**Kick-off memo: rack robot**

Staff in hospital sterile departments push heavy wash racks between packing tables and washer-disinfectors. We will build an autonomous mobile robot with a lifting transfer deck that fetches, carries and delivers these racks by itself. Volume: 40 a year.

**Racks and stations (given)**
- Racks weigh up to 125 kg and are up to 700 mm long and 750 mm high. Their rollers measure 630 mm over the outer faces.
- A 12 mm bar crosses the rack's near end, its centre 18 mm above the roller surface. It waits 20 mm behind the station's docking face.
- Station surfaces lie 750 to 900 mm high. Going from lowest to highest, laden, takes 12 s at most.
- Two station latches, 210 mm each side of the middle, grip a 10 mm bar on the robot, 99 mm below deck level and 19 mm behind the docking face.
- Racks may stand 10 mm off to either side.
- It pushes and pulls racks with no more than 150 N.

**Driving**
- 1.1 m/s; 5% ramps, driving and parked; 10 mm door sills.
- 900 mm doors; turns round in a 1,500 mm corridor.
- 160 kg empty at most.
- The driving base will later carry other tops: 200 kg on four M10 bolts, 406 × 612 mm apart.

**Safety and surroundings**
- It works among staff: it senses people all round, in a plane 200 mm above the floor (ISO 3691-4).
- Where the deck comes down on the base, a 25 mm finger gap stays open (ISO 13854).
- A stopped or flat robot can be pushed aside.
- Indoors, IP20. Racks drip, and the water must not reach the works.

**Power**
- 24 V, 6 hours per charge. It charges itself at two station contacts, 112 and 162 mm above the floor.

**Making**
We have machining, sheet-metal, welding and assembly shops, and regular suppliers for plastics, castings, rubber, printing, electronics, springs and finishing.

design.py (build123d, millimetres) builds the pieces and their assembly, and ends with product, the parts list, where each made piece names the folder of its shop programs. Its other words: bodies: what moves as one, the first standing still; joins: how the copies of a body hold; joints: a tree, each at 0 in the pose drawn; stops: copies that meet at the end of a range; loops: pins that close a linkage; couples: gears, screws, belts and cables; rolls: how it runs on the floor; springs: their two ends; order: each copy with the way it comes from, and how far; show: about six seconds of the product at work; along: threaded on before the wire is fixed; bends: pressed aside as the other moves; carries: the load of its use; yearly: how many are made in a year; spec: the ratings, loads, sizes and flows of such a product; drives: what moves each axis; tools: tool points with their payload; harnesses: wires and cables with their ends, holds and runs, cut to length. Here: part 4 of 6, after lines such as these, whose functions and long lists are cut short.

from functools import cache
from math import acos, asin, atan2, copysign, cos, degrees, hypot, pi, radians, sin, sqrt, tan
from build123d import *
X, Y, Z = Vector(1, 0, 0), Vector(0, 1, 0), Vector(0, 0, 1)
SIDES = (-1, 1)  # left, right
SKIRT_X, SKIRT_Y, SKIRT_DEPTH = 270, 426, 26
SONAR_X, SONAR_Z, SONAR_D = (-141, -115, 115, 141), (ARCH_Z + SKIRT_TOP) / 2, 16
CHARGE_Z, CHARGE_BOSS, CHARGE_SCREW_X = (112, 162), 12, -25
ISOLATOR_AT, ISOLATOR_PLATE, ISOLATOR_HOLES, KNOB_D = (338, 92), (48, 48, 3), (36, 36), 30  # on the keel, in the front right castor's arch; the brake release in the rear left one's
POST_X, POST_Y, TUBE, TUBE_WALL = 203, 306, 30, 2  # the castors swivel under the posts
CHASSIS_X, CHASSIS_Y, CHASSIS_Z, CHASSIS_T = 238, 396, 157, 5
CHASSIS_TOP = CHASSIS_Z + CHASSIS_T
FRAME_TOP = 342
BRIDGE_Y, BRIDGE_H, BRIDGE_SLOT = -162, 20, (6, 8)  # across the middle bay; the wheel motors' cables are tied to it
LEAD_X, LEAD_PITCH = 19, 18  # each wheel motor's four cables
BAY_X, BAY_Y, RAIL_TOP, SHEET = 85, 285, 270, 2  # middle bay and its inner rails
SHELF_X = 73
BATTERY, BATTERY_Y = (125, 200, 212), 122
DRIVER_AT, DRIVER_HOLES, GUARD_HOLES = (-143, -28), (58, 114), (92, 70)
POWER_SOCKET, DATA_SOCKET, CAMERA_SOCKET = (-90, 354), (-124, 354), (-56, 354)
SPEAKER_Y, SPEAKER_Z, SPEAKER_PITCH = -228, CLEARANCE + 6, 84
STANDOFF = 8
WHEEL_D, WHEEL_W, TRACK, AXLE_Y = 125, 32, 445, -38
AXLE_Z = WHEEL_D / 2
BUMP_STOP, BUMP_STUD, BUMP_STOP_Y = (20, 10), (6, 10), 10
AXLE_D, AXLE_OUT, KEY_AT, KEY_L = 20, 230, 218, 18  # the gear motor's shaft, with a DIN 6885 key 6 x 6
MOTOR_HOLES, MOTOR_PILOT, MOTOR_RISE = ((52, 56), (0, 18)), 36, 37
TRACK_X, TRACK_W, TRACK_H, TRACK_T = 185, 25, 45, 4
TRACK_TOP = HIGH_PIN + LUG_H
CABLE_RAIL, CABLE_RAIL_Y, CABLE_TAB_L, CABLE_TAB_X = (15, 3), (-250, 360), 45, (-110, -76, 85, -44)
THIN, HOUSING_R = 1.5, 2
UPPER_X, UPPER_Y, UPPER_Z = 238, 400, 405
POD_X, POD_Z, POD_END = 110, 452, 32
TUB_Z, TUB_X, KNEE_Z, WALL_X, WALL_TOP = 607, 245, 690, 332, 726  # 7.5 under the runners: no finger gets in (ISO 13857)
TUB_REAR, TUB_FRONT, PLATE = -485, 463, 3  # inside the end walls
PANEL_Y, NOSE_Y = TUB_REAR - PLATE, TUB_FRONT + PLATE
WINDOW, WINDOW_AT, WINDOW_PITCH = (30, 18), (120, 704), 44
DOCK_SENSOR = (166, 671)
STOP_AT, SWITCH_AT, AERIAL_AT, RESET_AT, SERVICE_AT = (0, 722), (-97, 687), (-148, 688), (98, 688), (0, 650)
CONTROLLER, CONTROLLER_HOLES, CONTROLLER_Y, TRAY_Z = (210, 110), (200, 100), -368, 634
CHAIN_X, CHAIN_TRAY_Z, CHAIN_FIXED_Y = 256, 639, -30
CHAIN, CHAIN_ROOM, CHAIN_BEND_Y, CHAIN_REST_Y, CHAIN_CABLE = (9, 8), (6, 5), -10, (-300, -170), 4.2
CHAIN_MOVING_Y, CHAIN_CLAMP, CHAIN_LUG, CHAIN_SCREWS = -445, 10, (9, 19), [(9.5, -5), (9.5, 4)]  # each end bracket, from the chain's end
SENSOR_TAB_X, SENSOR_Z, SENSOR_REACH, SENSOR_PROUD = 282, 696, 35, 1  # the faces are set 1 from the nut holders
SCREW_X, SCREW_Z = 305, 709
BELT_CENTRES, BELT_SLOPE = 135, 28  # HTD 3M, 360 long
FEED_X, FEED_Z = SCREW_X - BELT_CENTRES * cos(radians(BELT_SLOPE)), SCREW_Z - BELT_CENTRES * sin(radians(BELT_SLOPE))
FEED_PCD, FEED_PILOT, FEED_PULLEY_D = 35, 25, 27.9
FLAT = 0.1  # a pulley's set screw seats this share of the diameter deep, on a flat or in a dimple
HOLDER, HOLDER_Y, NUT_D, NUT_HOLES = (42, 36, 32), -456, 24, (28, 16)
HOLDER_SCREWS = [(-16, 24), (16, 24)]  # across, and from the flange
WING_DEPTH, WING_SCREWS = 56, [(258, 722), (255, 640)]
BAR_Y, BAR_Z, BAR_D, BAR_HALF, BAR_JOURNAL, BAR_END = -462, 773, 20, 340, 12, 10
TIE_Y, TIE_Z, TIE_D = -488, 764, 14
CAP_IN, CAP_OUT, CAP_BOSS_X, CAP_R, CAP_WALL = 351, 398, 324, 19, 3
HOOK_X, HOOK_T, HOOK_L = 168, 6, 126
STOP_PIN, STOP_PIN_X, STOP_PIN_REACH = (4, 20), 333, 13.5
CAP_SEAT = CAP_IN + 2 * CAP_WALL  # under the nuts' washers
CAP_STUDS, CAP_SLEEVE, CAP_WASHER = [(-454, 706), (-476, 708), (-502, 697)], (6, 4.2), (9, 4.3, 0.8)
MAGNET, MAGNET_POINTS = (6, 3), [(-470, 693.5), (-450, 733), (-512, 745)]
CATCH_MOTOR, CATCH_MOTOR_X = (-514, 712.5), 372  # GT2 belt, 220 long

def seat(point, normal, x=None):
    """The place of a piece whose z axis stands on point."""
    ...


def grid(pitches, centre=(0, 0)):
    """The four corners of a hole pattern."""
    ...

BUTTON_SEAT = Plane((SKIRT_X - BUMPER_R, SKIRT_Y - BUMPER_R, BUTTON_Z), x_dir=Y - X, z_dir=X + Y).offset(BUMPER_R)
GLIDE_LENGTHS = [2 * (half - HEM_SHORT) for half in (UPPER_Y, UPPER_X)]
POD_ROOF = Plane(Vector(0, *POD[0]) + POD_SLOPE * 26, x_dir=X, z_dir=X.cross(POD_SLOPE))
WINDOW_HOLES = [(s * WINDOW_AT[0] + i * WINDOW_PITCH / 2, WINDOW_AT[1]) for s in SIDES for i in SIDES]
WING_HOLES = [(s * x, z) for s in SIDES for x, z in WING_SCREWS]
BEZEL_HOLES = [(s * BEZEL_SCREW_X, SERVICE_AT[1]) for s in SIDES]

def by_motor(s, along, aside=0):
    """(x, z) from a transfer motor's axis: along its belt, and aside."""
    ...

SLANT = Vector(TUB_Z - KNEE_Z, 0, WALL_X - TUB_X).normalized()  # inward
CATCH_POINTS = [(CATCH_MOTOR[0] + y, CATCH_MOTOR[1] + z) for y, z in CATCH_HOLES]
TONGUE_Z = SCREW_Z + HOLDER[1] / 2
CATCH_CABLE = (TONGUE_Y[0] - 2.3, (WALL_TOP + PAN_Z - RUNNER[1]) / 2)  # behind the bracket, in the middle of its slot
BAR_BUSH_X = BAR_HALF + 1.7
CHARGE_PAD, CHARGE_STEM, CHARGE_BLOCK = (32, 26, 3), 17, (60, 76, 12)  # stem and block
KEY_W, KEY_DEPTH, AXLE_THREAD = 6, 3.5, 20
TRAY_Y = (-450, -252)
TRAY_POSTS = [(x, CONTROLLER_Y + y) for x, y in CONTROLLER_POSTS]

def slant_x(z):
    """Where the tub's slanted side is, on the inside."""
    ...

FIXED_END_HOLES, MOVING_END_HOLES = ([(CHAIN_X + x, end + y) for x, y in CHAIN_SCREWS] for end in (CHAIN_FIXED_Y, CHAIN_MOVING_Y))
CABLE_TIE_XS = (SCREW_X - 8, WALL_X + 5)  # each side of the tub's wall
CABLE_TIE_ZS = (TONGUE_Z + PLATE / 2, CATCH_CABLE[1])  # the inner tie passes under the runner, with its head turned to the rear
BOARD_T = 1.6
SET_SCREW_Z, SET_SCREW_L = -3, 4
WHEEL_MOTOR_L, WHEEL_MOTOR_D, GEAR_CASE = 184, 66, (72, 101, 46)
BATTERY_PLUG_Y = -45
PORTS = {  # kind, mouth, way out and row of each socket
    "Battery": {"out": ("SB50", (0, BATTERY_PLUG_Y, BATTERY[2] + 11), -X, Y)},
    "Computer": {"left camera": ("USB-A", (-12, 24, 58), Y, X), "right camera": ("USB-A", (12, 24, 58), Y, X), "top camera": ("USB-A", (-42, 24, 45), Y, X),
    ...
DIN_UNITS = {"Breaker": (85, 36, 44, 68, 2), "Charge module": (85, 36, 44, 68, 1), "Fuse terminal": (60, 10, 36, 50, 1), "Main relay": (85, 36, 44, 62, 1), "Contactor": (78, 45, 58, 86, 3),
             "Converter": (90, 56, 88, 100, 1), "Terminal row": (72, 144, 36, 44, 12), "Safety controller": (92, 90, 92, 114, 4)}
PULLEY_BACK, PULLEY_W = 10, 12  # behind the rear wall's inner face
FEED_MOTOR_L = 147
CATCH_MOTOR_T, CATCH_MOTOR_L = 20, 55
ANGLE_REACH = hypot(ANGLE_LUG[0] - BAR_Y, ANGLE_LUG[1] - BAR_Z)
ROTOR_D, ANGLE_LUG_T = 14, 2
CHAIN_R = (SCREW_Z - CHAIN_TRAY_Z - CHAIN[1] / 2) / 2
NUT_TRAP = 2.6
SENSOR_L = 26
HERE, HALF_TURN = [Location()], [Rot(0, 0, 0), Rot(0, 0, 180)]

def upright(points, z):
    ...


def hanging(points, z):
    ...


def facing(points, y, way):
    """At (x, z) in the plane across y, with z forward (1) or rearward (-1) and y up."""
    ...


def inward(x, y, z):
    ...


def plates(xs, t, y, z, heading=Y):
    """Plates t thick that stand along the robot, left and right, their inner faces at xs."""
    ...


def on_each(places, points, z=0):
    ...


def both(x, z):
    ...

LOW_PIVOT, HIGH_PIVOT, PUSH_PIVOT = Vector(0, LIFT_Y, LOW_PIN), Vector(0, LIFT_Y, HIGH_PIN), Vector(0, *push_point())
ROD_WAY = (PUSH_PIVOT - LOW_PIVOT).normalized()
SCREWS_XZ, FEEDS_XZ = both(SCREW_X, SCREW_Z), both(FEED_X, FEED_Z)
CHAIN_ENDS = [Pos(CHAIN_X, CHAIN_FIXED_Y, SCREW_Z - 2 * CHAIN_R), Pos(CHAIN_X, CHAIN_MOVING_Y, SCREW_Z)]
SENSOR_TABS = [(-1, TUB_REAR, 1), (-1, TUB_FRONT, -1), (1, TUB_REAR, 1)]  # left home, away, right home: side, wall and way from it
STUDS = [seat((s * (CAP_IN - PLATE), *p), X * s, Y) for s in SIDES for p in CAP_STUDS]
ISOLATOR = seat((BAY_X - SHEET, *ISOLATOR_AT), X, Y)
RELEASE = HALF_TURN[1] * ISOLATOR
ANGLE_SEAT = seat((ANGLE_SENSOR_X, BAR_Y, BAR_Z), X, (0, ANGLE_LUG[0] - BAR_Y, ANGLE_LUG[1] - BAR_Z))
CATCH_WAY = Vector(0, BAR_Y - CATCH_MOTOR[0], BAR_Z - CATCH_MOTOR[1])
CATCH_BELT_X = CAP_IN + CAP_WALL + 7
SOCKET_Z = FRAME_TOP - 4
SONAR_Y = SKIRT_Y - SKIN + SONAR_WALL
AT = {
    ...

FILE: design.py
    "Bracket screw": upright([(s * SCREW_X + x, HOLDER_Y + y) for s in SIDES for x, y in HOLDER_SCREWS], TONGUE_Z + PLATE),
    "Chain anchor": CHAIN_ENDS[1:],
    "Energy chain": HERE,
    "Chain end": CHAIN_ENDS,
    "Chain screw": upright(FIXED_END_HOLES, CHAIN_TRAY_Z + CHAIN[1]),
    "Anchor screw": upright(MOVING_END_HOLES, TONGUE_Z + PLATE),
    "Anchor nut": hanging(MOVING_END_HOLES, SCREW_Z - CHAIN[1] / 2 + NUT_TRAP),
    "Transfer motor": [place * Rot(0, 0, 45 + s * BELT_SLOPE) for s, place in zip(SIDES, facing(FEEDS_XZ, TUB_REAR, -1))],
    "Transfer motor shaft": facing(FEEDS_XZ, TUB_REAR, -1),
    "Transfer motor screw": facing([by_motor(s, 0, i * FEED_PCD / 2) for s in SIDES for i in SIDES], PANEL_Y, -1),
    "Motor pulley": facing(FEEDS_XZ, TUB_REAR - PULLEY_BACK, -1),
    "Screw pulley": facing(SCREWS_XZ, TUB_REAR - PULLEY_BACK, -1),
    "Screw lock nut": facing(SCREWS_XZ, TUB_REAR - PULLEY_BACK - PULLEY_W, -1),
    "Transfer belt": [seat((s * FEED_X, TUB_REAR - PULLEY_BACK - 1.5, FEED_Z), -Y, (s * (SCREW_X - FEED_X), 0, SCREW_Z - FEED_Z)) for s in SIDES],
    "Left belt cover": facing([(0, 0)], PANEL_Y, -1),
    "Right belt cover": facing([(0, 0)], PANEL_Y, -1),
    "Belt cover face": facing([(0, 0)], PANEL_Y - WING_DEPTH, 1) + facing([(0, 0)], PANEL_Y - WING_DEPTH + THIN, -1),
    "Belt cover screw": facing(WING_HOLES, TUB_REAR, 1),
    # Carriage and catch
    "Left cap": HERE,
    "Right cap": HERE,
    "Cap stud": STUDS,
    "Cap sleeve": on_each(STUDS, [(0, 0)], PLATE),
    "Cap washer": on_each(STUDS, [(0, 0)], PLATE + CAP_SEAT - CAP_IN),
    "Cap nut": on_each(STUDS, [(0, 0)], PLATE + CAP_SEAT - CAP_IN + CAP_WASHER[2]),
    "Cap magnet": [seat((s * (CAP_OUT - THIN), *p), X * -s, Y) for s in SIDES for p in MAGNET_POINTS],
    "Cap face": plates([CAP_OUT - THIN], THIN, 0, 0),
    "Tie bar": [seat((0, TIE_Y, TIE_Z), X, Y)],
    "Bar bush": inward(BAR_BUSH_X, BAR_Y, BAR_Z),
    "Catch bar": [seat((0, BAR_Y, BAR_Z), X, Y)],
    "Stop pin": facing(both(STOP_PIN_X, BAR_Z), BAR_Y - STOP_PIN_REACH, 1),
    "Hook": plates([HOOK_X - HOOK_T / 2], HOOK_T, BAR_Y, BAR_Z),
    "Catch motor": [seat((CATCH_MOTOR_X, *CATCH_MOTOR), X, Y)],
    "Catch motor shaft": [seat((CATCH_MOTOR_X, *CATCH_MOTOR), X, Y)],
    "Catch motor screw": [seat((CATCH_MOTOR_X + CATCH_MOTOR_T, *p), X, Y) for p in CATCH_POINTS],
    "Small catch pulley": [seat((CATCH_BELT_X, *CATCH_MOTOR), X, Y)],
    "Large catch pulley": [seat((CATCH_BELT_X, BAR_Y, BAR_Z), X, Y)],
    "Catch belt": [seat((CATCH_BELT_X + 1.5, *CATCH_MOTOR), X, CATCH_WAY)],
    "Angle sensor": [ANGLE_SEAT],
    "Angle rotor": [ANGLE_SEAT],
    "Angle sensor screw": [ANGLE_SEAT * Pos(ANGLE_REACH, 0, ANGLE_LUG_T)],
    # Controls and sensors
    "Controller standoff": upright(TRAY_POSTS, TRAY_Z - SHEET),
    "Module controller": [Pos(0, CONTROLLER_Y, TRAY_Z - SHEET + STANDOFF)],
    "Controller screw": upright(TRAY_POSTS, TRAY_Z - SHEET + STANDOFF + BOARD_T),
    "Stop body": facing([STOP_AT], PANEL_Y, -1),
    "Stop head": facing([STOP_AT], PANEL_Y, -1),
    "Stop nut": facing([STOP_AT], TUB_REAR, 1),
    "Reset button": facing([RESET_AT], PANEL_Y, -1),
    "Reset nut": facing([RESET_AT], TUB_REAR, 1),
    "Rocker switch": facing([SWITCH_AT], PANEL_Y, -1),
    "Aerial": facing([AERIAL_AT], PANEL_Y, -1),
    "Aerial nut": facing([AERIAL_AT], TUB_REAR, 1),
    "Socket bezel": facing([SERVICE_AT], PANEL_Y, -1),
    "Bezel screw": facing(BEZEL_HOLES, TUB_REAR, 1),
    "Socket cap": facing([SERVICE_AT], PANEL_Y, -1),
    "RFID head": facing([WINDOW_AT], TUB_FRONT, 1),
    "Rack sensor": facing([(-WINDOW_AT[0], WINDOW_AT[1])], TUB_FRONT, 1),
    "Window screw": facing(WINDOW_HOLES, TUB_FRONT - 3, -1),
    "Docking sensor": facing(both(*DOCK_SENSOR), NOSE_Y, 1),
    "Proximity switch": [seat((s * SENSOR_TAB_X, y + way * SENSOR_REACH, SENSOR_Z), X * s, Y) for s, y, way in SENSOR_TABS],
}
PULLEY_BORES = {"Motor pulley": 8, "Screw pulley": 8, "Small catch pulley": 5, "Large catch pulley": BAR_END}
AT["Set screw"] = [place * seat((0, FLAT * bore - bore / 2 - SET_SCREW_L, SET_SCREW_Z), -Y, X) for name, bore in PULLEY_BORES.items() for place in AT[name]]


def placed(name, part):
    return [place * part for place in AT[name]]


def every(*names):
    """All copies of these pieces."""
    return [f"{name}-{k + 1}" for name in names for k in range(len(AT[name]))]


def some(name, *numbers):
    return [f"{name}-{k}" for k in numbers]


def side_of(n, *names):
    """The left (1) or right (2) half of these pieces' copies."""
    return [copy for name in names for copy in every(name)[(n - 1) * len(AT[name]) // 2:n * len(AT[name]) // 2]]


# ---------------------------------------------------------------- wiring


def motor_pins(name):
    return [f"{name}_A", f"{name}_B", "+5V", f"{name}_P", "GND", f"{name}_N"]


def sensor_pins(*signals):
    return ["+24V_LOGIC", "GND", *signals]


STOP_LOOP = ["TEST_A", "STOP_A", "TEST_B", "STOP_B"]
INTERFACE_PINS = {"J1": ["+24V_PC", "GND"], "J3": [net for k in (1, 2, 3, 4) for net in ("+5V", "GND", f"ECHO{k}")],
                  **{f"J{k + 3}": ["+24V_LED", "GND", f"LIGHT{k}"] for k in (1, 2, 3, 4)}, "J8": ["SPK_P", "SPK_N"], "J9": ["+24V_LED", "TRIP_COIL"]}
CONTROLLER_PINS = {"J1": ["+24V_MOTOR", "GND", "+24V_TOP", *STOP_LOOP, "RESET"], "J3": motor_pins("LIFT"), "J4": STOP_LOOP, "J5": ["BY_HAND", "TO_SWITCH", "SWITCHED"], "J6": ["TO_SWITCH", "RESET"],
                   "J7": ["USB_DP", "BOOT", "USB_DM", "GND"], "J8": [*motor_pins("LEFT"), "+24V_LEFT", "LEFT_BRAKE"], "J9": [*motor_pins("RIGHT"), "+24V_RIGHT", "RIGHT_BRAKE"],
                   "J10": ["CATCH_P", "CATCH_N", "+3V3", "GND", "CATCH_ANGLE"],
                   "J11": sensor_pins("HOME_LEFT"), "J12": sensor_pins("AWAY"), "J13": sensor_pins("DOCK_LEFT"), "J14": sensor_pins("DOCK_RIGHT"),
                   "J15": sensor_pins("RACK"), "J16": sensor_pins("RFID_TX", "RFID_RX"), "J17": sensor_pins("HOME_RIGHT")}

TRACK_LOW = TRACK_TOP - TRACK_H
BASE_MOUNTS = {  # carrier, place, normal, the bundle's direction and diameter
    "battery": ("Inner rail-1", (-SHELF_X - 1, BATTERY_Y + BATTERY_PLUG_Y, RAIL_TOP), Z, X, 8),
    "main left": ("Inner rail-1", (-SHELF_X - 1, 12, RAIL_TOP), Z, X, 8),
    "main right": ("Inner rail-2", (SHELF_X + 1, 12, RAIL_TOP), Z, X, 8),
    "drive left": ("Inner rail-1", (-SHELF_X - 1, -148, RAIL_TOP), Z, X, 12),
    "drive right": ("Inner rail-2", (SHELF_X + 1, -148, RAIL_TOP), Z, X, 12),
    "charge front": ("Belly tray-1", (SHEET - BAY_X, 310, 130), X, Y, 7),
    "isolator": ("Chassis plate-1", (-60, 294, CHASSIS_TOP), Z, X, 12),
    "trip": ("Inner rail-1", (-BAY_X, -10, 240), -X, Y, 3),
    "left light": ("Inner rail-1", (-BAY_X, -88, 250), -X, Z, 3),
    "right light": ("Inner rail-2", (BAY_X, -30, 250), X, Z, 3),
    "rear light": ("Inner rail-2", (BAY_X - SHEET, -230, 235), -X, Y, 3),
    "speaker": ("Belly tray-1", (BAY_X - SHEET, -195, 140), -X, Z, 3),
    "sensors middle": ("Inner rail-2", (SHELF_X + 1, 70, RAIL_TOP), Z, Y, 6),
    "sensors front": ("Inner rail-2", (SHELF_X + 1, 210, RAIL_TOP), Z, Y, 6),
    "sensors right": ("Chassis plate-1", (60, 363, CHASSIS_TOP), Z, X, 6),
    "sensors left": ("Chassis plate-1", (-70, 363, CHASSIS_TOP), Z, X, 4),
    "button right": ("Chassis plate-1", (115, 294, CHASSIS_TOP), Z, X, 3),
    "button middle": ("Chassis plate-1", (15, 294, CHASSIS_TOP), Z, X, 3),
    "button left": ("Chassis plate-1", (-150, 294, CHASSIS_TOP), Z, X, 3),
    "button side": ("Chassis plate-1", (-200, 220, CHASSIS_TOP), Z, Y, 3),
    **{f"release {k}": ("Chassis plate-1", (10 - CHASSIS_X, y, CHASSIS_TOP), Z, Y, 4) for k, y in enumerate((100, -35, -170), 1)},
    **{f"rear {name}": ("Chassis plate-1", (x, -294, CHASSIS_TOP), Z, X, 5) for name, x in (("left", -150), ("middle", 15), ("right", 115))},
    **{f"{hand} brake": ("Belly tray-1", (s * (BAY_X - SHEET), -230, 100), X * -s, Y, 4.2) for hand, s in zip(("Left", "Right"), SIDES)},
}
DECK_MOUNTS = {
    "network": ("Controller tray-1", (-80, TRAY_Y[1] - 9, TRAY_Z), Z, Y, 6),
    "supply": ("Controller tray-1", (-46, TRAY_Y[1] - 9, TRAY_Z), Z, Y, 8.4),
    "camera": ("Controller tray-1", (-16, TRAY_Y[1] - 9, TRAY_Z), Z, Y, 4),
    "lift": ("Controller tray-1", (70, TRAY_Y[1] - 9, TRAY_Z), Z, Y, 7),
    "track": ("Upper track-2", (TRACK_X, -250, TRACK_LOW + 9), X, Y, CHAIN_CABLE),
    "slant": ("Tub side-2", (slant_x(630), -150, 630), SLANT, Y, CHAIN_CABLE),
}
MOUNTS = {**BASE_MOUNTS, **DECK_MOUNTS}
AT["Tie mount"] = [seat(at, normal, along) for _, at, normal, along, _ in MOUNTS.values()]


def xyz(point):
    return [round(v, 2) for v in point]


def mount_copy(name):
    return f"Tie mount-{list(MOUNTS).index(name) + 1}"


def tie(copy, at, along):
    return {"tie": copy, "at": xyz(at), "along": xyz(along)}


def on_mounts(*names):
    return {name: tie(mount_copy(name), Vector(at) + normal * (5 + d / 2), along) for name in names for _, at, normal, along, d in [MOUNTS[name]]}


def end(on, by, at, out, row=None, **more):
    return {"on": on, "by": by, "at": xyz(at), "out": xyz(out), **({"row": xyz(row)} if row else {}), **more}


def port(name, which="out", n=1):
    """The plug in a bought unit's socket."""
    kind, at, out, row = PORTS[name][which]
    mouth = Plane(AT[name][n - 1] * seat(at, out, row))
    return end(f"{name}-{n}", kind, mouth.origin, mouth.z_dir, mouth.x_dir, keyed="labelled")


def terminals(name, x, n=1, y=0, pitch=18):
    """A row of screw terminals on a DIN unit, x from the rail's middle."""
    _, _, low, high, _ = DIN_UNITS[name]
    return end(f"{name}-{n}", "ferrule", AT[name][n - 1].position + Vector(x, y, low if abs(x) > 22 else high), Z, Y, pitch=pitch)


def isolator_terminals(behind):
    return end("Isolator body-1", "ferrule", (ISOLATOR * Pos(0, ISOLATOR_PLATE[1] / 2, -behind)).position, Z, Y, pitch=16)


def release_terminals(behind, out, row):
    return end("Release body-1", "ferrule", RELEASE.position + X * behind + out * ISOLATOR_PLATE[1] / 2, out, row, pitch=10)


def interface(ref, **more):
    return {"board": "Interface board-1", "ref": ref, "keyed": "labelled", **more}


def controller(ref, **more):
    return {"board": "Module controller-1", "ref": ref, "keyed": "labelled", **more}


def harness(name, after, ends, runs, holds=None, wires=(), cables=()):
    return {"name": name, "after": after, "ends": ends, "holds": holds or {}, "runs": runs, "wires": list(wires), "cables": list(cables)}


def colour(net, k):
    return "red" if net[0] == "+" else "black" if net.startswith("GND") else ("white", "brown", "green", "yellow", "grey", "violet", "blue", "orange")[k % 8]


def wires(nets, a, b, size="0.25 mm2", amps=0.1, first=(1, 1)):
    """Single wires from pin to pin, counting on from the first pin at each end."""
    return [[net, f"{a}.{first[0] + k}", f"{b}.{first[1] + k}", f"{size} {colour(net, k)}", amps] for k, net in enumerate(nets)]


def cable(kind, d, nets, a="a", b="b", heavy=(), size="", amps=0.2):
    """heavy: the nets that carry amps, in cores of that size."""
    cores = [[net, str(k + 1), str(k + 1), *([f"{colour(net, k)} {size}".strip(), amps] if net in heavy else [colour(net, k), 0.2])] for k, net in enumerate(nets)]
    return {"kind": kind, "d": d, "from": a, "to": b, "cores": cores}


def usb(a="a", b="b", kind="USB cable"):
    return {"kind": kind, "d": 4, "from": a, "to": b, "amps": 0.7}


def ethernet(a="a", b="b"):
    return {"kind": "Cat6 flex cable", "d": 5, "from": a, "to": b}


TRUNK_X, TRUNK_Y, TRUNK_Z = POST_X - TUBE / 2 - 5, POST_Y - TUBE / 2 - 5, FRAME_TOP - TUBE / 2
DRIVER = Vector(*DRIVER_AT, CHASSIS_TOP)
BAYS_DONE, SKIRTS_DONE, DECK_DONE, CAP_DONE = "Shelf screw-1", "Skirt screw-1", "Controller screw-1", "Angle sensor screw-1"
PHASES = ["U", "V", "W"]
FEEDBACK = ["+5V", "GND", "HALL_U", "HALL_V", "HALL_W", "ENC_A", "ENC_B", "THERMISTOR"]
SAFE_SPEED = ["+5V_ENCODER", "GND", "SIN", "SIN_N", "COS", "COS_N"]
BRAKE_NETS = ["BRAKE_COIL", "GND_BRAKE"]
SCANNER_NETS = ["+24V_SCAN", "OSSD_1", "GND", "OSSD_2", "FIELD_A1", "FIELD_A2", "FIELD_B1", "FIELD_B2"]
PAD_Y = SKIRT_Y - CHARGE_STEM


def skirt_plug(s, out, mate):
    """Half of the pair at which a side skirt's light is unplugged."""
    return {"by": "JST SM 3", "at": [s * 195, -45, 232], "out": xyz(out), "row": xyz(Z), "mates": mate, "keyed": "labelled"}


def strip_lead(name, n, along):
    face = Plane(AT[name][n - 1] * Pos(0, along, 2.5))
    return end(f"{name}-{n}", "lead", face.origin, face.z_dir, face.y_dir)


HARNESSES = [
    # Power
    harness("Battery lead", BAYS_DONE, {"a": port("Battery"), "b": terminals("Breaker", -33)},
            [["a", 44, "battery", 175, "tube", 150, "b"]], {**on_mounts("battery"), "tube": tie("Long tube-1", (-POST_X + 8, 160, FRAME_TOP - TUBE - 4), Y)},
            wires(["+BATTERY", "GND_BATTERY"], "a", "b", "6 mm2", 28)),
    harness("Isolator loop", BAYS_DONE, {"breaker": terminals("Breaker", 33), "module": terminals("Charge module", 33), "in": isolator_terminals(45), "out": isolator_terminals(20)},
            [["in", 140, "isolator", 120, "breaker"], ["out", 160, "isolator"], ["isolator", 235, [-125, 275, 260], "module"]], on_mounts("isolator"),
            [*wires(["+GUARDED", "GND_GUARDED"], "breaker", "in", "6 mm2", 28), *wires(["+SWITCHED", "GND_SWITCHED"], "out", "module", "6 mm2", 28)]),
    harness("Relay feed", BAYS_DONE, {"a": terminals("Charge module", -33), "b": terminals("Main relay", -33)},
            [["a", 82, "b"]], wires=wires(["+SWITCHED", "GND_SWITCHED"], "a", "b", "6 mm2", 28)),
    harness("Main feed", BAYS_DONE, {"a": terminals("Main relay", 33), "b": terminals("Terminal row", -29, pitch=12)},
            [["a", 180, [-120, 70, 255], "main left", 155, "main right", 90, "b"]], on_mounts("main left", "main right"), wires(["+24V", "GND"], "a", "b", "6 mm2", 28)),
    harness("Drive feed", BAYS_DONE, {"row": terminals("Terminal row", -29, y=-48, pitch=12), "first": terminals("Contactor", 31), "second": terminals("Contactor", 31, n=2),
                                      "driver": end("Motor controller-1", "ferrule", DRIVER + Vector(18, -51, 20), -Y, X, pitch=10)},
            [["row", 155, "drive right", 155, "drive left", 27, "fork", 140, "driver"], ["fork", 105, "first"], ["fork", 56, "second"]],
            {**on_mounts("drive right", "drive left"), "fork": {"at": [-100, -148, 283], "along": xyz(X)}},
            [["+24V", "row.1", "first.1", "10 mm2 flex red", 25], ["GND", "row.2", "driver.2", "10 mm2 flex black", 25], ["+24V_DRIVE", "second.1", "driver.1", "6 mm2 red", 25],
             ["+24V_FUSED", "row.3", "first.2", "1.5 mm2 red", 9], ["+24V_MOTOR", "second.2", "row.4", "1.5 mm2 red", 9]]),
    harness("Contactor link", BAYS_DONE, {"a": terminals("Contactor", -31), "b": terminals("Contactor", -31, n=2)},
            [["a", 90, "b"]], wires=[*wires(["+24V_LINK"], "a", "b", "6 mm2", 25), *wires(["+24V_MOTOR_LINK"], "a", "b", "1.5 mm2", 9, (2, 2))]),
    harness("Charging", SKIRTS_DONE, {"plus": end("Charging pad-2", "ring M5", (0, PAD_Y, CHARGE_Z[1]), -X - Z, -Y), "minus": end("Charging pad-1", "ring M5", (0, PAD_Y, CHARGE_Z[0]), -X, -Y),
                                      "module": end("Charge module-1", "ferrule", AT["Charge module"][0].position + Vector(42.5, -4, 28), X, Y, pitch=12)},
            [["plus", 140, "charge front", 150, [-73, 235, 175], "module"], ["minus", 140, "charge front"]], on_mounts("charge front"),
            [["+CHARGE", "plus.1", "module.1", "4 mm2 red", 20], ["GND_SWITCHED", "minus.1", "module.2", "4 mm2 black", 20]]),
    # Control
    harness("Control", BAYS_DONE,
            {"row": terminals("Terminal row", 29, y=48, pitch=12), "motors": terminals("Terminal row", 29, y=-30),
             "in": terminals("Converter", 34, pitch=8), "out": terminals("Converter", -34, pitch=4.5),
             "safety": terminals("Safety controller", 34, y=24, pitch=5), "socket": end("Power socket-1", "solder", (*POWER_SOCKET, SOCKET_Z - 14), -Z, X, pitch=2.6),
             "computer": port("Computer", "supply"), "router": port("Router", "supply"), "board": interface("J1"),
             "scanner": port("Scanner"), "field": port("Safety controller", "front scanner")},
            [["scanner", 245, [-70, 292, 292], "front 1", 61, "front 2", 110, "right 1", 100, "right 2", 145, "right 3", 90, "right 4", 115, "safety"], ["socket", 200, [-65, 310, 296], "front 1"],
             ["computer", 105, "front 2"], ["in", 115, "right 2"], ["out", 150, "right 2"], ["right 2", 165, "row"], ["right 2", 225, "motors"],
             ["right 3", 190, "board"], ["right 3", 175, "field"], ["right 4", 185, "router"]],
            {**{f"front {k}": tie("End tube-2", (x, TRUNK_Y, TRUNK_Z), X) for k, x in enumerate((55, 115), 1)},
             **{f"right {k}": tie("Long tube-2", (TRUNK_X, y, TRUNK_Z), -Y) for k, y in enumerate((220, 125, -15, -100), 1)}},
            [["+24V_MOTOR", "motors.1", "socket.1", "1.5 mm2 red", 9], ["GND", "row.2", "socket.2", "1.5 mm2 black", 9.5], ["+24V_TOP", "row.1", "socket.3", "0.5 mm2 red", 0.5],
             *wires(["+24V_AUX", "GND"], "row", "in", "2.5 mm2 flex", 12, (3, 1)),
             *[w for k, unit in enumerate(("computer", "router", "safety", "board")) for w in wires(["+24V_PC", "GND"], "out", unit, "0.5 mm2", 2, (2 * k + 1, 1))],
             *wires([*STOP_LOOP, "RESET"], "safety", "socket", "0.5 mm2", first=(3, 4))],
            [cable("8x0.14 screened cable", 5.8, SCANNER_NETS, "scanner", "field")]),
    harness("Rear scanner", BAYS_DONE, {"a": port("Scanner", n=2), "b": port("Safety controller", "rear scanner")},
            [["a", 95, "b"]], cables=[cable("8x0.14 screened cable", 5.8, SCANNER_NETS)]),
    harness("Safety outputs", BAYS_DONE, {"safety": terminals("Safety controller", 34, y=-20, pitch=4.5), "first": terminals("Contactor", -16, pitch=8),
                                          "second": terminals("Contactor", -16, n=2, pitch=8), "brake": port("Motor controller", "brake")},
            [{"via": ["safety", 130, "rear 1", 105, "rear 2", 105, "rear 3"], "cover": "braid"}, ["rear 3", 135, "first"], ["rear 3", 185, [-145, -220, 305], "second"],
             ["rear 3", 315, [-138, -150, 300], [-151, -112, 215], "brake"]],
            {f"rear {k}": tie("End tube-1", (x, -TRUNK_Y - 1, TRUNK_Z), -X) for k, x in enumerate((110, 10, -90), 1)},
            [*wires(["COIL_1", "GND", "WATCH_1", "MIRROR_1"], "safety", "first", "0.5 mm2", 0.1), *wires(["COIL_2", "GND", "WATCH_2", "MIRROR_2"], "safety", "second", "0.5 mm2", 0.1, (5, 1)),
             *wires(["BRAKE", "GND"], "safety", "brake", "0.5 mm2", 0.1, (9, 1))]),
    harness("Trip coil", BAYS_DONE, {"a": interface("J9"), "b": end("Main relay-1", "ferrule", AT["Main relay"][0].position + Vector(10, -18, 50), -Y, X, pitch=6)},
            [["a", 165, [-95, -80, 285], "trip", 140, "b"]], on_mounts("trip"), wires(INTERFACE_PINS["J9"], "a", "b")),
    harness("Button feed", BAYS_DONE, {"a": terminals("Charge module", 16), "b": terminals("Fuse terminal", 26)}, [["a", 82, "b"]], wires=wires(["+SWITCHED"], "a", "b", "4 mm2", 0.3)),
    harness("Power button", SKIRTS_DONE, {"a": end("Power button-1", "lead", BUTTON_SEAT.offset(-28).origin, -BUTTON_SEAT.z_dir, BUTTON_SEAT.x_dir),
                                          "fuse": end("Fuse terminal-1", "ferrule", AT["Fuse terminal"][0].position + Vector(-30, 0, 25), -X),
                                          "relay": end("Main relay-1", "ferrule", AT["Main relay"][0].position + Vector(-30, -18, 30), -Y, X, pitch=6),
                                          "minus": end("Charge module-1", "ferrule", AT["Charge module"][0].position + Vector(-42.5, -8, 28), -X)},
            [{"via": ["a", 170, "button right", 105, "button middle", 180, [-60, 280, 170], "button left", 105, [-178, 280, 170], "button side"], "cover": "sleeve"},
             ["button side", 75, "fuse"], ["button side", 145, "relay"], ["button side", 65, "minus"]],
            on_mounts("button right", "button middle", "button left", "button side"),
            [["ON_FEED", "fuse.1", "a.1", "0.5 mm2 white", 0.3], ["ON", "a.2", "relay.1", "0.5 mm2 brown", 0.3], ["GND_SWITCHED", "relay.2", "minus.1", "0.5 mm2 black", 0.3]]),
    harness("Release feed", BAYS_DONE, {"fuse": terminals("Fuse terminal", -26), "minus": terminals("Charge module", -16), "switch": release_terminals(15, Z, Y)},
            [["fuse", 125, "release 1"], ["minus", 175, "release 1"], {"via": ["release 1", 138, "release 2", 138, "release 3", 165, [-195, -262, 170], "rear left", 140, [-72, -325, 172], "switch"], "cover": "sleeve"}],
            on_mounts("release 1", "release 2", "release 3", "rear left"),
            [["ON_FEED", "fuse.1", "switch.1", "0.75 mm2 red", 0.6], ["GND_SWITCHED", "minus.1", "switch.2", "0.75 mm2 black", 0.6]]),
    harness("Brake output", BAYS_DONE, {"a": port("Safety controller", "brakes"), "b": release_terminals(45, Z, Y)},
            [{"via": ["a", 80, "rear right", 104, "rear middle", 100, "b"], "cover": "sleeve"}], on_mounts("rear right", "rear middle"),
            [*wires(["BRAKE_OUT", "GND"], "a", "b", "0.5 mm2", 0.6), *wires(["TEST_A", "BRAKES_AUTO"], "a", "b", "0.5 mm2", first=(3, 3))]),
    # Data
    harness("Data", BAYS_DONE,
            {"network": port("Computer", "network"), "usb 1": port("Computer", "interface"), "usb 2": port("Computer", "drives"), "board": interface("J2"),
             "driver": port("Motor controller", "computer"), "port 1": port("Router", "computer"), "port 2": port("Router", "module"),
             "socket": end("Data socket-1", "lead", (*DATA_SOCKET, SOCKET_Z - 14), -Z), "scanner": port("Scanner", "network"), "port 3": port("Router", "front scanner")},
            [["socket", 200, [-125, 300, 290], "left 1", 95, "left 2", 95, "left 3", 110, "left 4", 200, "port 2"], ["network", 195, "left 1"], ["usb 1", 215, "left 1"], ["usb 2", 235, "left 1"],
             ["scanner", 190, "left 1"], ["left 3", 145, "board"], ["left 4", 185, [-172, -125, 260], "driver"], ["left 4", 185, "port 1"], ["left 4", 215, "port 3"]],
            {f"left {k}": tie("Long tube-1", (-TRUNK_X, y, TRUNK_Z), -Y) for k, y in enumerate((200, 110, 20, -85), 1)},
            cables=[ethernet("network", "port 1"), ethernet("socket", "port 2"), ethernet("scanner", "port 3"), usb("usb 1", "board"), usb("usb 2", "driver")]),
    harness("Rear scanner network", BAYS_DONE, {"a": port("Scanner", "network", 2), "b": port("Router", "rear scanner")}, [["a", 150, "b"]], cables=[ethernet()]),
    harness("Safety network", BAYS_DONE, {"a": port("Router", "safety"), "b": port("Safety controller", "network")}, [["a", 210, [50, -325, 243], "b"]], cables=[ethernet()]),
    harness("Left camera", BAYS_DONE, {"a": port("Computer", "left camera"), "b": port("Depth camera")}, [["a", 80, "b"]], cables=[usb()]),
    harness("Right camera", BAYS_DONE, {"a": port("Computer", "right camera"), "b": port("Depth camera", n=2)}, [["a", 80, "b"]], cables=[usb()]),
    harness("Camera socket", BAYS_DONE, {"a": port("Computer", "top camera"), "b": end("Data socket-3", "lead", (*CAMERA_SOCKET, SOCKET_Z - 14), -Z)}, [["a", 95, "b"]], cables=[usb()]),
    # Lights, sound and ultrasonics
    harness("Speaker", BAYS_DONE, {"a": interface("J8"), "b": end("Speaker-1", "lead", (10, SPEAKER_Y, SPEAKER_Z + 30), Z, Y)},
            [["a", 215, [30, -138, 280], [45, -150, 235], "speaker", 105, "b"]], on_mounts("speaker"), wires(INTERFACE_PINS["J8"], "a", "b", amps=0.6)),
    harness("Left light", BAYS_DONE, {"a": interface("J4"), "b": skirt_plug(-1, -Y, "Left light tail.a")},
            [["a", 75, "left light", 135, "b"]], on_mounts("left light"), wires(INTERFACE_PINS["J4"], "a", "b", amps=0.4)),
    harness("Left light tail", SKIRTS_DONE, {"a": skirt_plug(-1, Y, "Left light.b"), "b": strip_lead("Side LED strip", 2, -56)},
            [["a", 85, "b"]], wires=wires(INTERFACE_PINS["J4"], "a", "b", amps=0.4)),
    harness("Right light", BAYS_DONE, {"a": interface("J5"), "b": skirt_plug(1, -Y, "Right light tail.a")},
            [["a", 80, "right light", 140, "b"]], on_mounts("right light"), wires(INTERFACE_PINS["J5"], "a", "b", amps=0.4)),
    harness("Right light tail", SKIRTS_DONE, {"a": skirt_plug(1, Y, "Right light.b"), "b": strip_lead("Side LED strip", 1, 4)},
            [["a", 85, "b"]], wires=wires(INTERFACE_PINS["J5"], "a", "b", amps=0.4)),
    harness("Rear light", SKIRTS_DONE, {"a": interface("J6"), "b": strip_lead("End LED strip", 2, 86)},
            [["a", 170, [45, -138, 280], [60, -160, 245], "rear light", 160, "b"]], on_mounts("rear light"), wires(INTERFACE_PINS["J6"], "a", "b", amps=0.2)),
    harness("Front sensors", SKIRTS_DONE, {"sonars": interface("J3"), "light": interface("J7"), "strip": strip_lead("End LED strip", 1, -50),
                                           **{f"sonar {k}": end(f"Ultrasonic sensor-{k}", "lead", (x, SONAR_Y - 18, SONAR_Z), -Y, X) for k, x in enumerate(SONAR_X, 1)}},
            [["sonars", 130, "sensors middle", 145, "sensors front", 160, [80, 300, 275], "fork", 90, "sensors right", 135, "sensors left", 100, "sonar 1"], ["light", 130, "sensors middle"],
             ["sensors left", 75, "sonar 2"], ["fork", 100, "sonar 3"], ["fork", 110, "sonar 4"], ["fork", 55, "strip"]],
            {**on_mounts("sensors middle", "sensors front", "sensors right", "sensors left"), "fork": {"at": [92, 335, 230], "along": xyz(-Z)}},
            [*wires(INTERFACE_PINS["J7"], "light", "strip", amps=0.2),
             *[w for k in (1, 2, 3, 4) for w in wires(["+5V", "GND", f"ECHO{k}"], "sonars", f"sonar {k}", "0.14 mm2", first=(3 * k - 2, 1))]]),
]


def motor_lead(n, x, **more):
    return end(f"Wheel motor-{n}", "lead", (x, AXLE_Y - WHEEL_MOTOR_D / 2, AXLE_Z + MOTOR_RISE), -Y, **more)


def on_bridge(x):
    return {"bridge": tie("Cable bridge-1", (x, BRIDGE_Y + 4, CHASSIS_TOP + BRIDGE_H / 2), Z)}


for n, hand, s, lengths in ((1, "Left", -1, (140, 190, 130, 85)), (2, "Right", 1, (255, 235, 110, 155))):
    inner, middle, outer, brake = (s * (LEAD_X + k * LEAD_PITCH) for k in range(4))
    HARNESSES += [
        harness(f"{hand} wheel phases", BAYS_DONE, {"a": motor_lead(n, outer, row=X), "b": port("Motor controller", f"{hand} phases")},
                [{"via": ["a", 140, "bridge", lengths[0], "b"], "cover": "braid"}], on_bridge(outer), wires([f"{hand.upper()}_{p}" for p in PHASES], "a", "b", "2.5 mm2 flex", 13)),
        harness(f"{hand} wheel feedback", BAYS_DONE, {"a": motor_lead(n, middle), "b": port("Motor controller", f"{hand} feedback")},
                [["a", 140, "bridge", lengths[1], "b"]], on_bridge(middle), cables=[cable("8x0.14 screened robot cable", 5.4, FEEDBACK)]),
        harness(f"{hand} wheel safety", BAYS_DONE, {"a": motor_lead(n, inner), "b": port("Safety controller", f"{hand} wheel")},
                [["a", 140, "bridge", lengths[2], "b"]], on_bridge(inner), cables=[cable("6x0.14 screened robot cable", 5, SAFE_SPEED)]),
        harness(f"{hand} wheel brake", BAYS_DONE, {"a": motor_lead(n, brake), "b": release_terminals(30 + 15 * s, Y, Z)},
                [["a", 180, f"{hand} brake", lengths[3], "b"]], on_mounts(f"{hand} brake"), cables=[cable("2x0.25 robot cable", 4.2, BRAKE_NETS, heavy=BRAKE_NETS, amps=0.3)]),
    ]


def switch_lead(n):
    back = Plane(AT["Proximity switch"][n - 1]).offset(SENSOR_PROUD - SENSOR_L)
    return end(f"Proximity switch-{n}", "lead", back.origin, -back.z_dir)


SENSOR_ENDS = {  # in the order of J12 to J16
    "away": switch_lead(2),
    "dock left": end("Docking sensor-1", "lead", (-DOCK_SENSOR[0], NOSE_Y - SENSOR_L, DOCK_SENSOR[1]), -Y),
    "dock right": end("Docking sensor-2", "lead", (DOCK_SENSOR[0], NOSE_Y - SENSOR_L, DOCK_SENSOR[1]), -Y),
    "rack": end("Rack sensor-1", "lead", (-WINDOW_AT[0], NOSE_Y - 26.5, WINDOW_AT[1]), -Y),
    "rfid": end("RFID head-1", "lead", (WINDOW_AT[0], NOSE_Y - 26.5, WINDOW_AT[1]), -Y),
}

def over_arm(n, d):
    """The module's four cables rise over the outer arms' lower cross tube, and hang from there to the controller tray."""
    return {"arm": tie(f"Cable tab-{n}", AT["Cable tab"][n - 1].position + Vector(0, 12 - CABLE_TAB_L, CABLE_RAIL[1] / 2 + d / 2), -Y)}


def along_rail(x, z):
    return {f"rail {k + 1}": tie("Cable rail-1", (x, y, TRACK_TOP - CABLE_RAIL[1] + z), Y) for k, y in enumerate((-178, -60, 70, 205, 343))}


def behind_panel(copy, by, at, depth, **more):
    return end(copy, by, (at[0], PANEL_Y + depth, at[1]), Y, X, **more)


HARNESSES += [
    harness("Module supply", DECK_DONE, {"a": end("Power socket-1", "M23 8", (*POWER_SOCKET, SOCKET_Z + 16), Z), "b": controller("J1")},
            [["a", 330, "arm", 500, "supply", 42, "b"]], {**over_arm(2, 8.4), **on_mounts("supply")},
            cables=[cable("8x0.34 robot cable", 8.4, CONTROLLER_PINS["J1"], heavy=("+24V_MOTOR", "GND"), size="1.5 mm2", amps=9)]),
    harness("Module network", DECK_DONE, {"a": end("Data socket-1", "M12 4", (*DATA_SOCKET, SOCKET_Z + 16), Z), "b": controller("J2", at=xyz(AT["Module controller"][0].position + Vector(-80.4, 55.3, 8.4)), out=xyz(Y))},
            [["a", 340, "arm", 495, "network", 45, "b"]], {**over_arm(1, 5), **on_mounts("network")}, cables=[ethernet()]),
    harness("Lift", DECK_DONE, {"a": end("Actuator housing-1", "lead", LOW_PIVOT + ROD_WAY * 57 + X * 26, X), "b": controller("J3")},
            [["a", 255, [85, 190, 505], "arm", 495, "lift", 41, "b"]], {**over_arm(3, 7), **on_mounts("lift")},
            cables=[cable("6x0.25 robot cable", 7, CONTROLLER_PINS["J3"], heavy=("LIFT_P", "LIFT_N"), size="1 mm2", amps=7)]),
    *[harness(f"{hand} transfer", DECK_DONE, {"a": end(f"Transfer motor-{n}", "lead", (s * (FEED_X - 18), TUB_REAR + FEED_MOTOR_L - 9, FEED_Z), X * -s), "b": controller(ref)},
              [["a", length, "b"]], cables=[cable("8x0.25 cable", 5.4, CONTROLLER_PINS[ref], heavy=CONTROLLER_PINS[ref][3:6:2], amps=0.8)])
      for n, hand, s, ref, length in ((1, "Left", -1, "J8", 120), (2, "Right", 1, "J9", 130))],
    harness("Catch", DECK_DONE, {"a": controller("J10", fitted_in_place=True),
                                 "b": {"by": "strip", "body": "carriage", "at": [CATCH_MOTOR_X, *CATCH_CABLE], "along": xyz(X), "after": CAP_DONE},
                                 "motor": {**port("Catch motor"), "after": CAP_DONE}, "sensor": {**port("Angle sensor"), "after": CAP_DONE}},
            [["a", 195, [150, -338, 667], [194, -300, 668], "track", 145, [235, -205, 660], "slant", 115, "fixed end"],
             {"via": ["fixed end", 559, [CHAIN_X, CHAIN_BEND_Y + CHAIN_R, SCREW_Z - CHAIN_R], "moving end"], "chain": True},
             ["moving end", 65, [274, CATCH_CABLE[0] - 1, CABLE_TIE_ZS[0] - 1], "inner", 40, "outer", 35, "b"], ["b", 30, "motor"], ["b", 55, "sensor"]],
            {**on_mounts("track", "slant"),
             **{name: {"by": copy, "at": xyz(place.position - Y * CHAIN_CLAMP / 2), "along": xyz(Y)} for name, copy, place in zip(("fixed end", "moving end"), every("Chain end"), CHAIN_ENDS)},
             **{name: tie("Right carriage bracket-1", (x, CATCH_CABLE[0], z), X) for name, x, z in zip(("inner", "outer"), CABLE_TIE_XS, CABLE_TIE_ZS)}},
            [*wires(CONTROLLER_PINS["J10"][:2], "b", "motor", "0.14 mm2", 0.3), *wires(CONTROLLER_PINS["J10"][2:], "b", "sensor", "0.14 mm2", first=(3, 1))],
            [cable("5x0.14 robot cable", CHAIN_CABLE, CONTROLLER_PINS["J10"], heavy=CONTROLLER_PINS["J10"][:2], amps=0.3)]),
    harness("Deck sensors", DECK_DONE, {**SENSOR_ENDS, **{f"J{k}": controller(f"J{k}") for k in range(12, 17)}},
            [["J12", 215, "rail 1", 125, "rail 2", 135, "rail 3", 140, "rail 4", 145, "rail 5", 325, [-170, 400, 712], [-215, 410, 712], "away"],
             ["J13", 230, "rail 1"], ["J14", 215, "rail 1"], ["J15", 230, "rail 1"], ["J16", 240, "rail 1"],
             ["rail 5", 225, "dock left"], ["rail 5", 225, "dock right"], ["rail 5", 180, "rack"], ["rail 5", 170, "rfid"]], along_rail(0, -6),
            cables=[cable(f"{len(CONTROLLER_PINS[f'J{k}'])}x0.14 cable", 3.6, CONTROLLER_PINS[f"J{k}"], f"J{k}", name) for k, name in enumerate(SENSOR_ENDS, 12)]),
    harness("Top camera", DECK_DONE, {"a": end("Data socket-3", "M12 4", (*CAMERA_SOCKET, SOCKET_Z + 16), Z, fitted_in_place=True, keyed="labelled"),
                                      "b": end("Top camera-1", "lead", (AT["Top camera"][0] * Pos(34, 0, -16)).position, -POD_ROOF.z_dir)},
            [["a", 330, "arm", 495, "camera", 215, [-14, -305, 680], "rail 1", 125, "rail 2", 135, "rail 3", 140, "rail 4", 145, "rail 5", 145, "duct"],
             {"via": ["duct", 203, [0, UPPER_Y + 4, POD_Z + 30], [2, UPPER_Y + 3, POD_Z], [17, UPPER_Y + 6, POD_Z - 16], "b"], "in": "Cable duct-1"}],
            {**over_arm(4, 4), **on_mounts("camera"), **along_rail(-10, -1), "duct": {"by": "glue", "on": "Front upper housing-1", "at": [0, UPPER_Y + 2.2, TUB_Z], "along": xyz(Z)}},
            cables=[usb(kind="USB flex cable")]),
    *[harness(f"{hand} home switch", DECK_DONE, {"a": switch_lead(n), "b": controller(ref)}, [["a", length, by_way_of, "b"]], cables=[cable("3x0.14 cable", 3.6, CONTROLLER_PINS[ref])])
      for n, hand, ref, length, by_way_of in ((1, "Left", "J11", 205, [-170, -420, 695]), (3, "Right", "J17", 225, [170, -405, 695]))],
    harness("Stop button", DECK_DONE, {"a": behind_panel("Stop body-1", "ferrule", STOP_AT, 40, pitch=4), "b": controller("J4")},
            [["a", 95, "b"]], wires=wires(STOP_LOOP, "a", "b", "0.34 mm2")),
    harness("Rocker switch", DECK_DONE, {"a": behind_panel("Rocker switch-1", "spade 4.8", SWITCH_AT, 20, pitch=7.5), "b": controller("J5")},
            [["a", 70, "b"]], wires=wires(CONTROLLER_PINS["J5"], "a", "b", "0.34 mm2", 1)),
    harness("Reset button", DECK_DONE, {"a": behind_panel("Reset button-1", "ferrule", RESET_AT, 28, pitch=6), "b": controller("J6")},
            [["a", 80, "b"]], wires=wires(CONTROLLER_PINS["J6"], "a", "b")),
    harness("Service port", DECK_DONE, {"a": behind_panel("Data socket-2", "lead", SERVICE_AT, 14), "b": controller("J7")},
            [{"via": ["a", 80, "b"], "cover": "twisted"}], wires=wires(CONTROLLER_PINS["J7"], "a", "b")),
    harness("Aerial", DECK_DONE, {"a": behind_panel("Aerial-1", "lead", AERIAL_AT, 12),
                                  "b": end("Module controller-1", "U.FL", AT["Module controller"][0].position + Vector(-40, 3, BOARD_T + 3.2), Z, exit=xyz(-Y))},
            [["a", 185, [-70, -405, 680], "b"]], cables=[{"kind": "coax", "d": 1.13, "from": "a", "to": "b"}]),
]


# ---------------------------------------------------------------- the product

STEEL, STAINLESS, ALUMINIUM = "mild steel S235", "stainless steel 304", "aluminium 6061-T6"
WHITE, BASE_GREY, CAP_GREY = "#ecece8 paint", "#3f4c56 plastic", "#74797f plastic"
MADE = [  # material, finish, pieces
    (STEEL, "black paint", ["Chassis plate", "Belly tray", "Cable bridge", "Battery cradle", "Castor boss", "Post", "Strut", "Long tube", "End tube", "Mount cone",
                            "Scanner plate", "Shaft hanger", "Camera bracket", "Socket plate"]),
    ("galvanised steel DX51D", "zinc steel", ["Inner rail", "Battery strap", "Board shelf", "Router shelf", "Computer hanger", "Driver guard", "Skirt bracket"]),
    (ALUMINIUM, "aluminium", ["Bearing block", "Floating block", "Nut holder", "Housing spacer"]),
    (ALUMINIUM, "black paint", ["Wheel hub"]),
    ("structural steel S355", "black paint", ["Rocker shaft", "Left rocker", "Right rocker", "Rocker hub", "Spring seat"]),
    ("spring steel", "blackened spring steel", ["Wheel spring"]),
    (STEEL, "blackened steel", ["Spring guide"]),
    ("steel C45", "bright steel", ["Pivot pin", "Centre pin", "Roller spacer"]),
    ("TPU", "#2a72c8 plastic", ["Tyre"]),
    ("ABS", "black plastic", ["Contact block"]),
    ("brass C360", "nickel", ["Charging pad"]),
    ("ABS", BASE_GREY, ["Base cover", "Side skirt", "Front skirt", "Rear skirt"]),
    ("acrylic", "#1490ff plastic", ["Side light band", "End light band"]),
    ("PA12", "black plastic", ["Front bumper", "Rear bumper", "Chain anchor"]),
    ("PA12", CAP_GREY, ["Left cap", "Right cap", "Left belt cover", "Right belt cover", "Left pod end", "Right pod end"]),
    ("PA12", "dark grey plastic", ["Socket cap"]),
    ("PA12", "#ecece8 plastic", ["Camera pod", "Cable duct", "Socket bezel"]),
    (STEEL, "grey paint", ["Sill", "Sill rib", "Lower track", "Upper track", "Lift beam", "Cable rail", "Cable tab", "Lug"]),
    ("structural steel S355", "grey paint", ["Scissor arm", "Pin hub", "Bush hub", "Outer cross tube", "Inner cross tube", "Push lever"]),
    ("steel DC01", WHITE, ["Cap face"]),
    ("aluminium 5052-H32", WHITE, ["Lower housing half", "Housing tab", "Front upper housing", "Rear upper housing", "Belt cover face"]),
    (STAINLESS, "stainless steel", ["Tub side", "Front wall", "Front floor", "Rear floor", "Front tub bracket", "Rear tub bracket", "Controller tray", "Chain tray", "Chain rest", "Sensor tab",
                                    "Docking cheek", "Docking bar", "Docking sleeve", "Docking spacer", "Runner", "Bearer", "Pan tab", "Left carriage bracket", "Right carriage bracket"]),
    (STAINLESS, "#dededa paint", ["Rear wall"]),
    (STAINLESS, "polished stainless steel", ["Deck pan", "Side rail", "Rail nose", "Catch bar", "Tie bar", "Hook"]),
    ("rubber", "grey rubber", ["Docking pad"]),
    ("FR4", "green", ["Interface board", "Module controller"]),
]
SCREWS = {  # every screw and nut in metal is set with medium threadlocker
    "Wheel motor screw": "ISO10642 M6x20", "Wheel screw": "ISO7380 M8x20", "Guide bolt": "ISO4762 M8x120", "Inner rail screw": "ISO7380 M5x8",
    "DIN rail screw": "ISO7380 M5x6", "Motor controller screw": "ISO7380 M4x8", "Guard screw": "ISO7380 M4x6", "Speaker screw": "ISO7380 M3x6",
    "Shelf screw": "ISO7380 M4x6", "Computer screw": "ISO7380 M4x8", "Router screw": "ISO7380 M4x8", "Interface screw": "ISO7380 M3x6",
    "Scanner screw": "ISO7380 M5x12", "Camera screw": "ISO7380 M3x8", "Skirt screw": "ISO7380 M5x8", "Pad screw": "ISO7380 M5x8",
    "Bumper screw": "TAPPING 3.5x16", "Mount bolt": "ISO4762 M10x25", "Tab screw": "ISO7380 M5x10", "Ear screw": "ISO7380 M6x12", "Spacer screw": "ISO7380 M6x12",
    "Pod screw": "TAPPING 2.9x9.5", "Top camera screw": "ISO7380 M3x8", "Tub screw": "ISO4762 M4x10", "Pan screw": "ISO7380 M4x8",
    "Guide screw": "ISO4762 M3x10", "Rear block screw": "ISO4762 M3x12", "Front block screw": "ISO4762 M3x20", "Ball nut screw": "ISO4762 M4x16",
    "Bracket screw": "ISO10642 M4x10", "Transfer motor screw": "ISO7380 M4x10", "Belt cover screw": "TAPPING 3.5x13", "Slider screw": "ISO10642 M3x6",
    "Angle sensor screw": "TAPPING 2.9x9.5", "Catch motor screw": "TAPPING 2.9x32", "Controller screw": "ISO7380 M3x6", "Bezel screw": "TAPPING 2.9x9.5",
    "Window screw": "ISO7380 M3x6", "Isolator screw": "ISO7380 M4x12", "Contact screw": "TAPPING 3.5x13", "Slant screw": "ISO7380 M4x6", "Wall screw": "ISO7380 M3x4",
    "Chain screw": "ISO7380 M3x10", "Anchor screw": "ISO7380 M3x25", "Release screw": "ISO7380 M4x12",
}
STANDARD = {
    **SCREWS, "Set screw": "ISO4026 M3x4", "Levelling screw": "ISO4026 M5x6", "Docking screw": "ISO4026 M4x4", "Roller nut": "ISO4035 M16x1.5", "Screw lock nut": "ISO4035 M8x1", "Clinch nut": "CLINCH M4",
    "Interface standoff": "STANDOFF M3x8", "Controller standoff": "STANDOFF M3x8", "Speaker standoff": "STANDOFF M3x6",
    "Cap stud": "STUD M4x15", "Cap washer": "ISO7089 M4", "Mount washer": "ISO7089 M10", "Cap nut": "ISO4032 M4", "Guide nut": "ISO4032 M8", "Stop pin": "ISO2338 4x20", "Cap magnet": "MAGNET 6x3",
    "Anchor nut": "ISO4032 M3", "Screw bearing inner": "BEARING 608", "Screw bearing outer": "BEARING 608",
}
COARSE = {3: 0.5, 4: 0.7, 5: 0.8, 6: 1, 8: 1.25, 10: 1.5, 12: 1.75}


def thread(d, span, points=((0, 0),), male=False, pitch=None):
    return [{"male": male, "d": d, "pitch": pitch or COARSE[d], "from": [*p, span[0]], "to": [*p, span[1]]} for p in points]


def unit(name, material, finish, grams, threads=None, **more):
    return {"bought": name, "material": material, "finish": finish, "grams": grams, **({"threads": threads} if threads else {}), **more}


CASTOR = "swivel castor, threaded stem M12, double ball race, 125 x 32 polyurethane, 120 kg"
WHEEL_MOTOR = "brushless wheel gear motor 24 V 250 W, 18:1, 168 rpm, 12 N m, keyed shaft for 2.5 kN, spring-applied brake 8 N m, Hall sensors and two encoders"
DISCONNECT = "rotary battery disconnect switch, 2 poles, 40 A 48 V dc, front plate 48 x 48"
CHANGEOVER = "rotary cam switch 16 A, 2 positions, 2 changeover poles and 1 NC, front plate 48 x 48"
ANGLE = "hollow-shaft Hall angle sensor, push-on rotor for a 10 mm shaft, 3.3 V, analogue"
ACTUATOR = "electric linear actuator 24 V, 5000 N, 8 mm/s, stroke 100, built-in length 313, self-locking, Hall pulses and end switches"
ROLLER = "stud track roller KR35, sealed"
GUIDE = "profile rail and long carriage miniature 15, stainless, 946 long, 6.37 kN, 58 N m"
BALL_SCREW = "ball screw and nut 12 x 10, thread 930 long, ends machined"
FEED_MOTOR = "planetary gear motor 42 mm, 24 V 30 W, 5:1, 600 rpm, 0.4 N m, encoder, spring-applied brake 0.2 N m 2 W"
WORM_MOTOR = "worm gear motor 24 V 30 rpm, 0.5 N m, shaft 5 mm"
ENERGY_CHAIN = "one-piece energy chain with film hinges, 6 x 5 inside, radius 33, 560 long, with two end brackets that clamp the cable"
STOP = "emergency stop button 22 mm, 33 mm head, twist release, 2 NC"
RESET, POWER = "stainless push button 16 mm, 24 V, 1 NO", "black push button 16 mm, 24 V, 1 NO, with leads"
AERIAL = "knuckle aerial 2.4 GHz with bulkhead socket and lead"
M23_SOCKET, M12_SOCKET = "panel socket M23, 8 poles, 28 A", "panel socket M12, 4 poles, screened"
BLACK, GREY = "black plastic", "light grey plastic"
UNITS = {
    "Castor stem": unit(CASTOR, "steel", "zinc steel", 200, thread(12, (0, 18), male=True)),
    "Castor fork": unit(CASTOR, "steel", "#2c3036 paint", 480),
    "Castor wheel": unit(CASTOR, "PA6", BLACK, 260),
    "Castor tread": unit(CASTOR, "polyurethane", "#3a4048 plastic", 130),
    "Wheel motor": unit(WHEEL_MOTOR, "steel", "black paint", 4300, thread(6, (0, -12), grid(*MOTOR_HOLES))),
    "Wheel motor shaft": unit(WHEEL_MOTOR, "steel", "bright steel", 210, thread(8, (AXLE_OUT, AXLE_OUT - AXLE_THREAD))),
    "Shaft circlip": unit("retaining ring (circlip) for a 20 mm shaft, DIN 471", "spring steel", "blackened spring steel", 1.3),
    "Pin circlip": unit("retaining ring (circlip) for a 16 mm shaft, DIN 471", "spring steel", "blackened spring steel", 0.8, flexible=True),
    "Bearing circlip": unit("retaining ring (circlip) for an 8 mm shaft, DIN 471", "spring steel", "blackened spring steel", 0.2, flexible=True),
    "Hub key": unit("parallel key DIN 6885 A 6 x 6 x 18", "steel", "bright steel", 5),
    **{name: unit("large washer 8.4 x 28 x 2", "steel", "zinc steel", 9) for name in ("Wheel washer", "Guide washer")},
    "Bump stop": unit("rubber bump stop 20 x 10 on a steel plate, stud M6 x 10", "rubber", "black rubber", 9, thread(BUMP_STUD[0], (0, BUMP_STUD[1]), male=True)),
    "Tie mount": unit("self-adhesive cable tie mount 16 x 16", "PA6", BLACK, 0.6),
    **{name: unit(f"self-adhesive polyester glide felt 8 x 1, {length} long", "felt", "white felt", round(0.003 * length, 1)) for name, length in zip(("Side glide", "End glide"), GLIDE_LENGTHS)},
    "Battery pad": unit("self-adhesive EPDM foam strip 100 x 20 x 6", "foam", "black rubber", 2),
    "DIN rail": unit("top-hat rail EN 60715 35 x 7.5, 160 long", "steel", "zinc steel", 55),
    "Isolator body": unit(DISCONNECT, "PA6", BLACK, 170, thread(4, (0, -8), grid(ISOLATOR_HOLES))),
    "Isolator knob": unit(DISCONNECT, "PA6", BLACK, 9),
    "Isolator plate": unit(DISCONNECT, "PA6", GREY, 5),
    "Release body": unit(CHANGEOVER, "PA6", BLACK, 130, thread(4, (0, -8), grid(ISOLATOR_HOLES))),
    "Release knob": unit(CHANGEOVER, "PA6", BLACK, 9),
    "Release plate": unit(CHANGEOVER, "PA6", BLACK, 5),
    "Charge module": unit("ideal diode module for DIN rail, 40 A, two monitored MOSFETs in series, 3 milliohm, 25 A fuse, feed-through terminals", "aluminium", "aluminium", 260),
    "Fuse terminal": unit("fuse terminal block for DIN rail, two outlets, with a 2 A fuse 5 x 20", "PA6", "#d07a3a plastic", 25),
    "Breaker": unit("circuit breaker for DIN rail, 2 poles, 32 A 48 V dc", "PA6", GREY, 240),
    "Main relay": unit("latching relay for DIN rail, 2 poles, 63 A, set and dropped in turn by one push button, with a 24 V trip coil", "PA6", GREY, 230),
    "Contactor": unit("contactor for DIN rail, 3 poles, 40 A dc, low-consumption coil 24 V 2.4 W, mirror contact", "PA6", "#8b9096 plastic", 560),
    "Converter": unit("dc-dc converter for DIN rail, 24 V in, 24 V 10 A out, four outputs fused at 4 A", "aluminium", "#5f9a70 paint", 760),
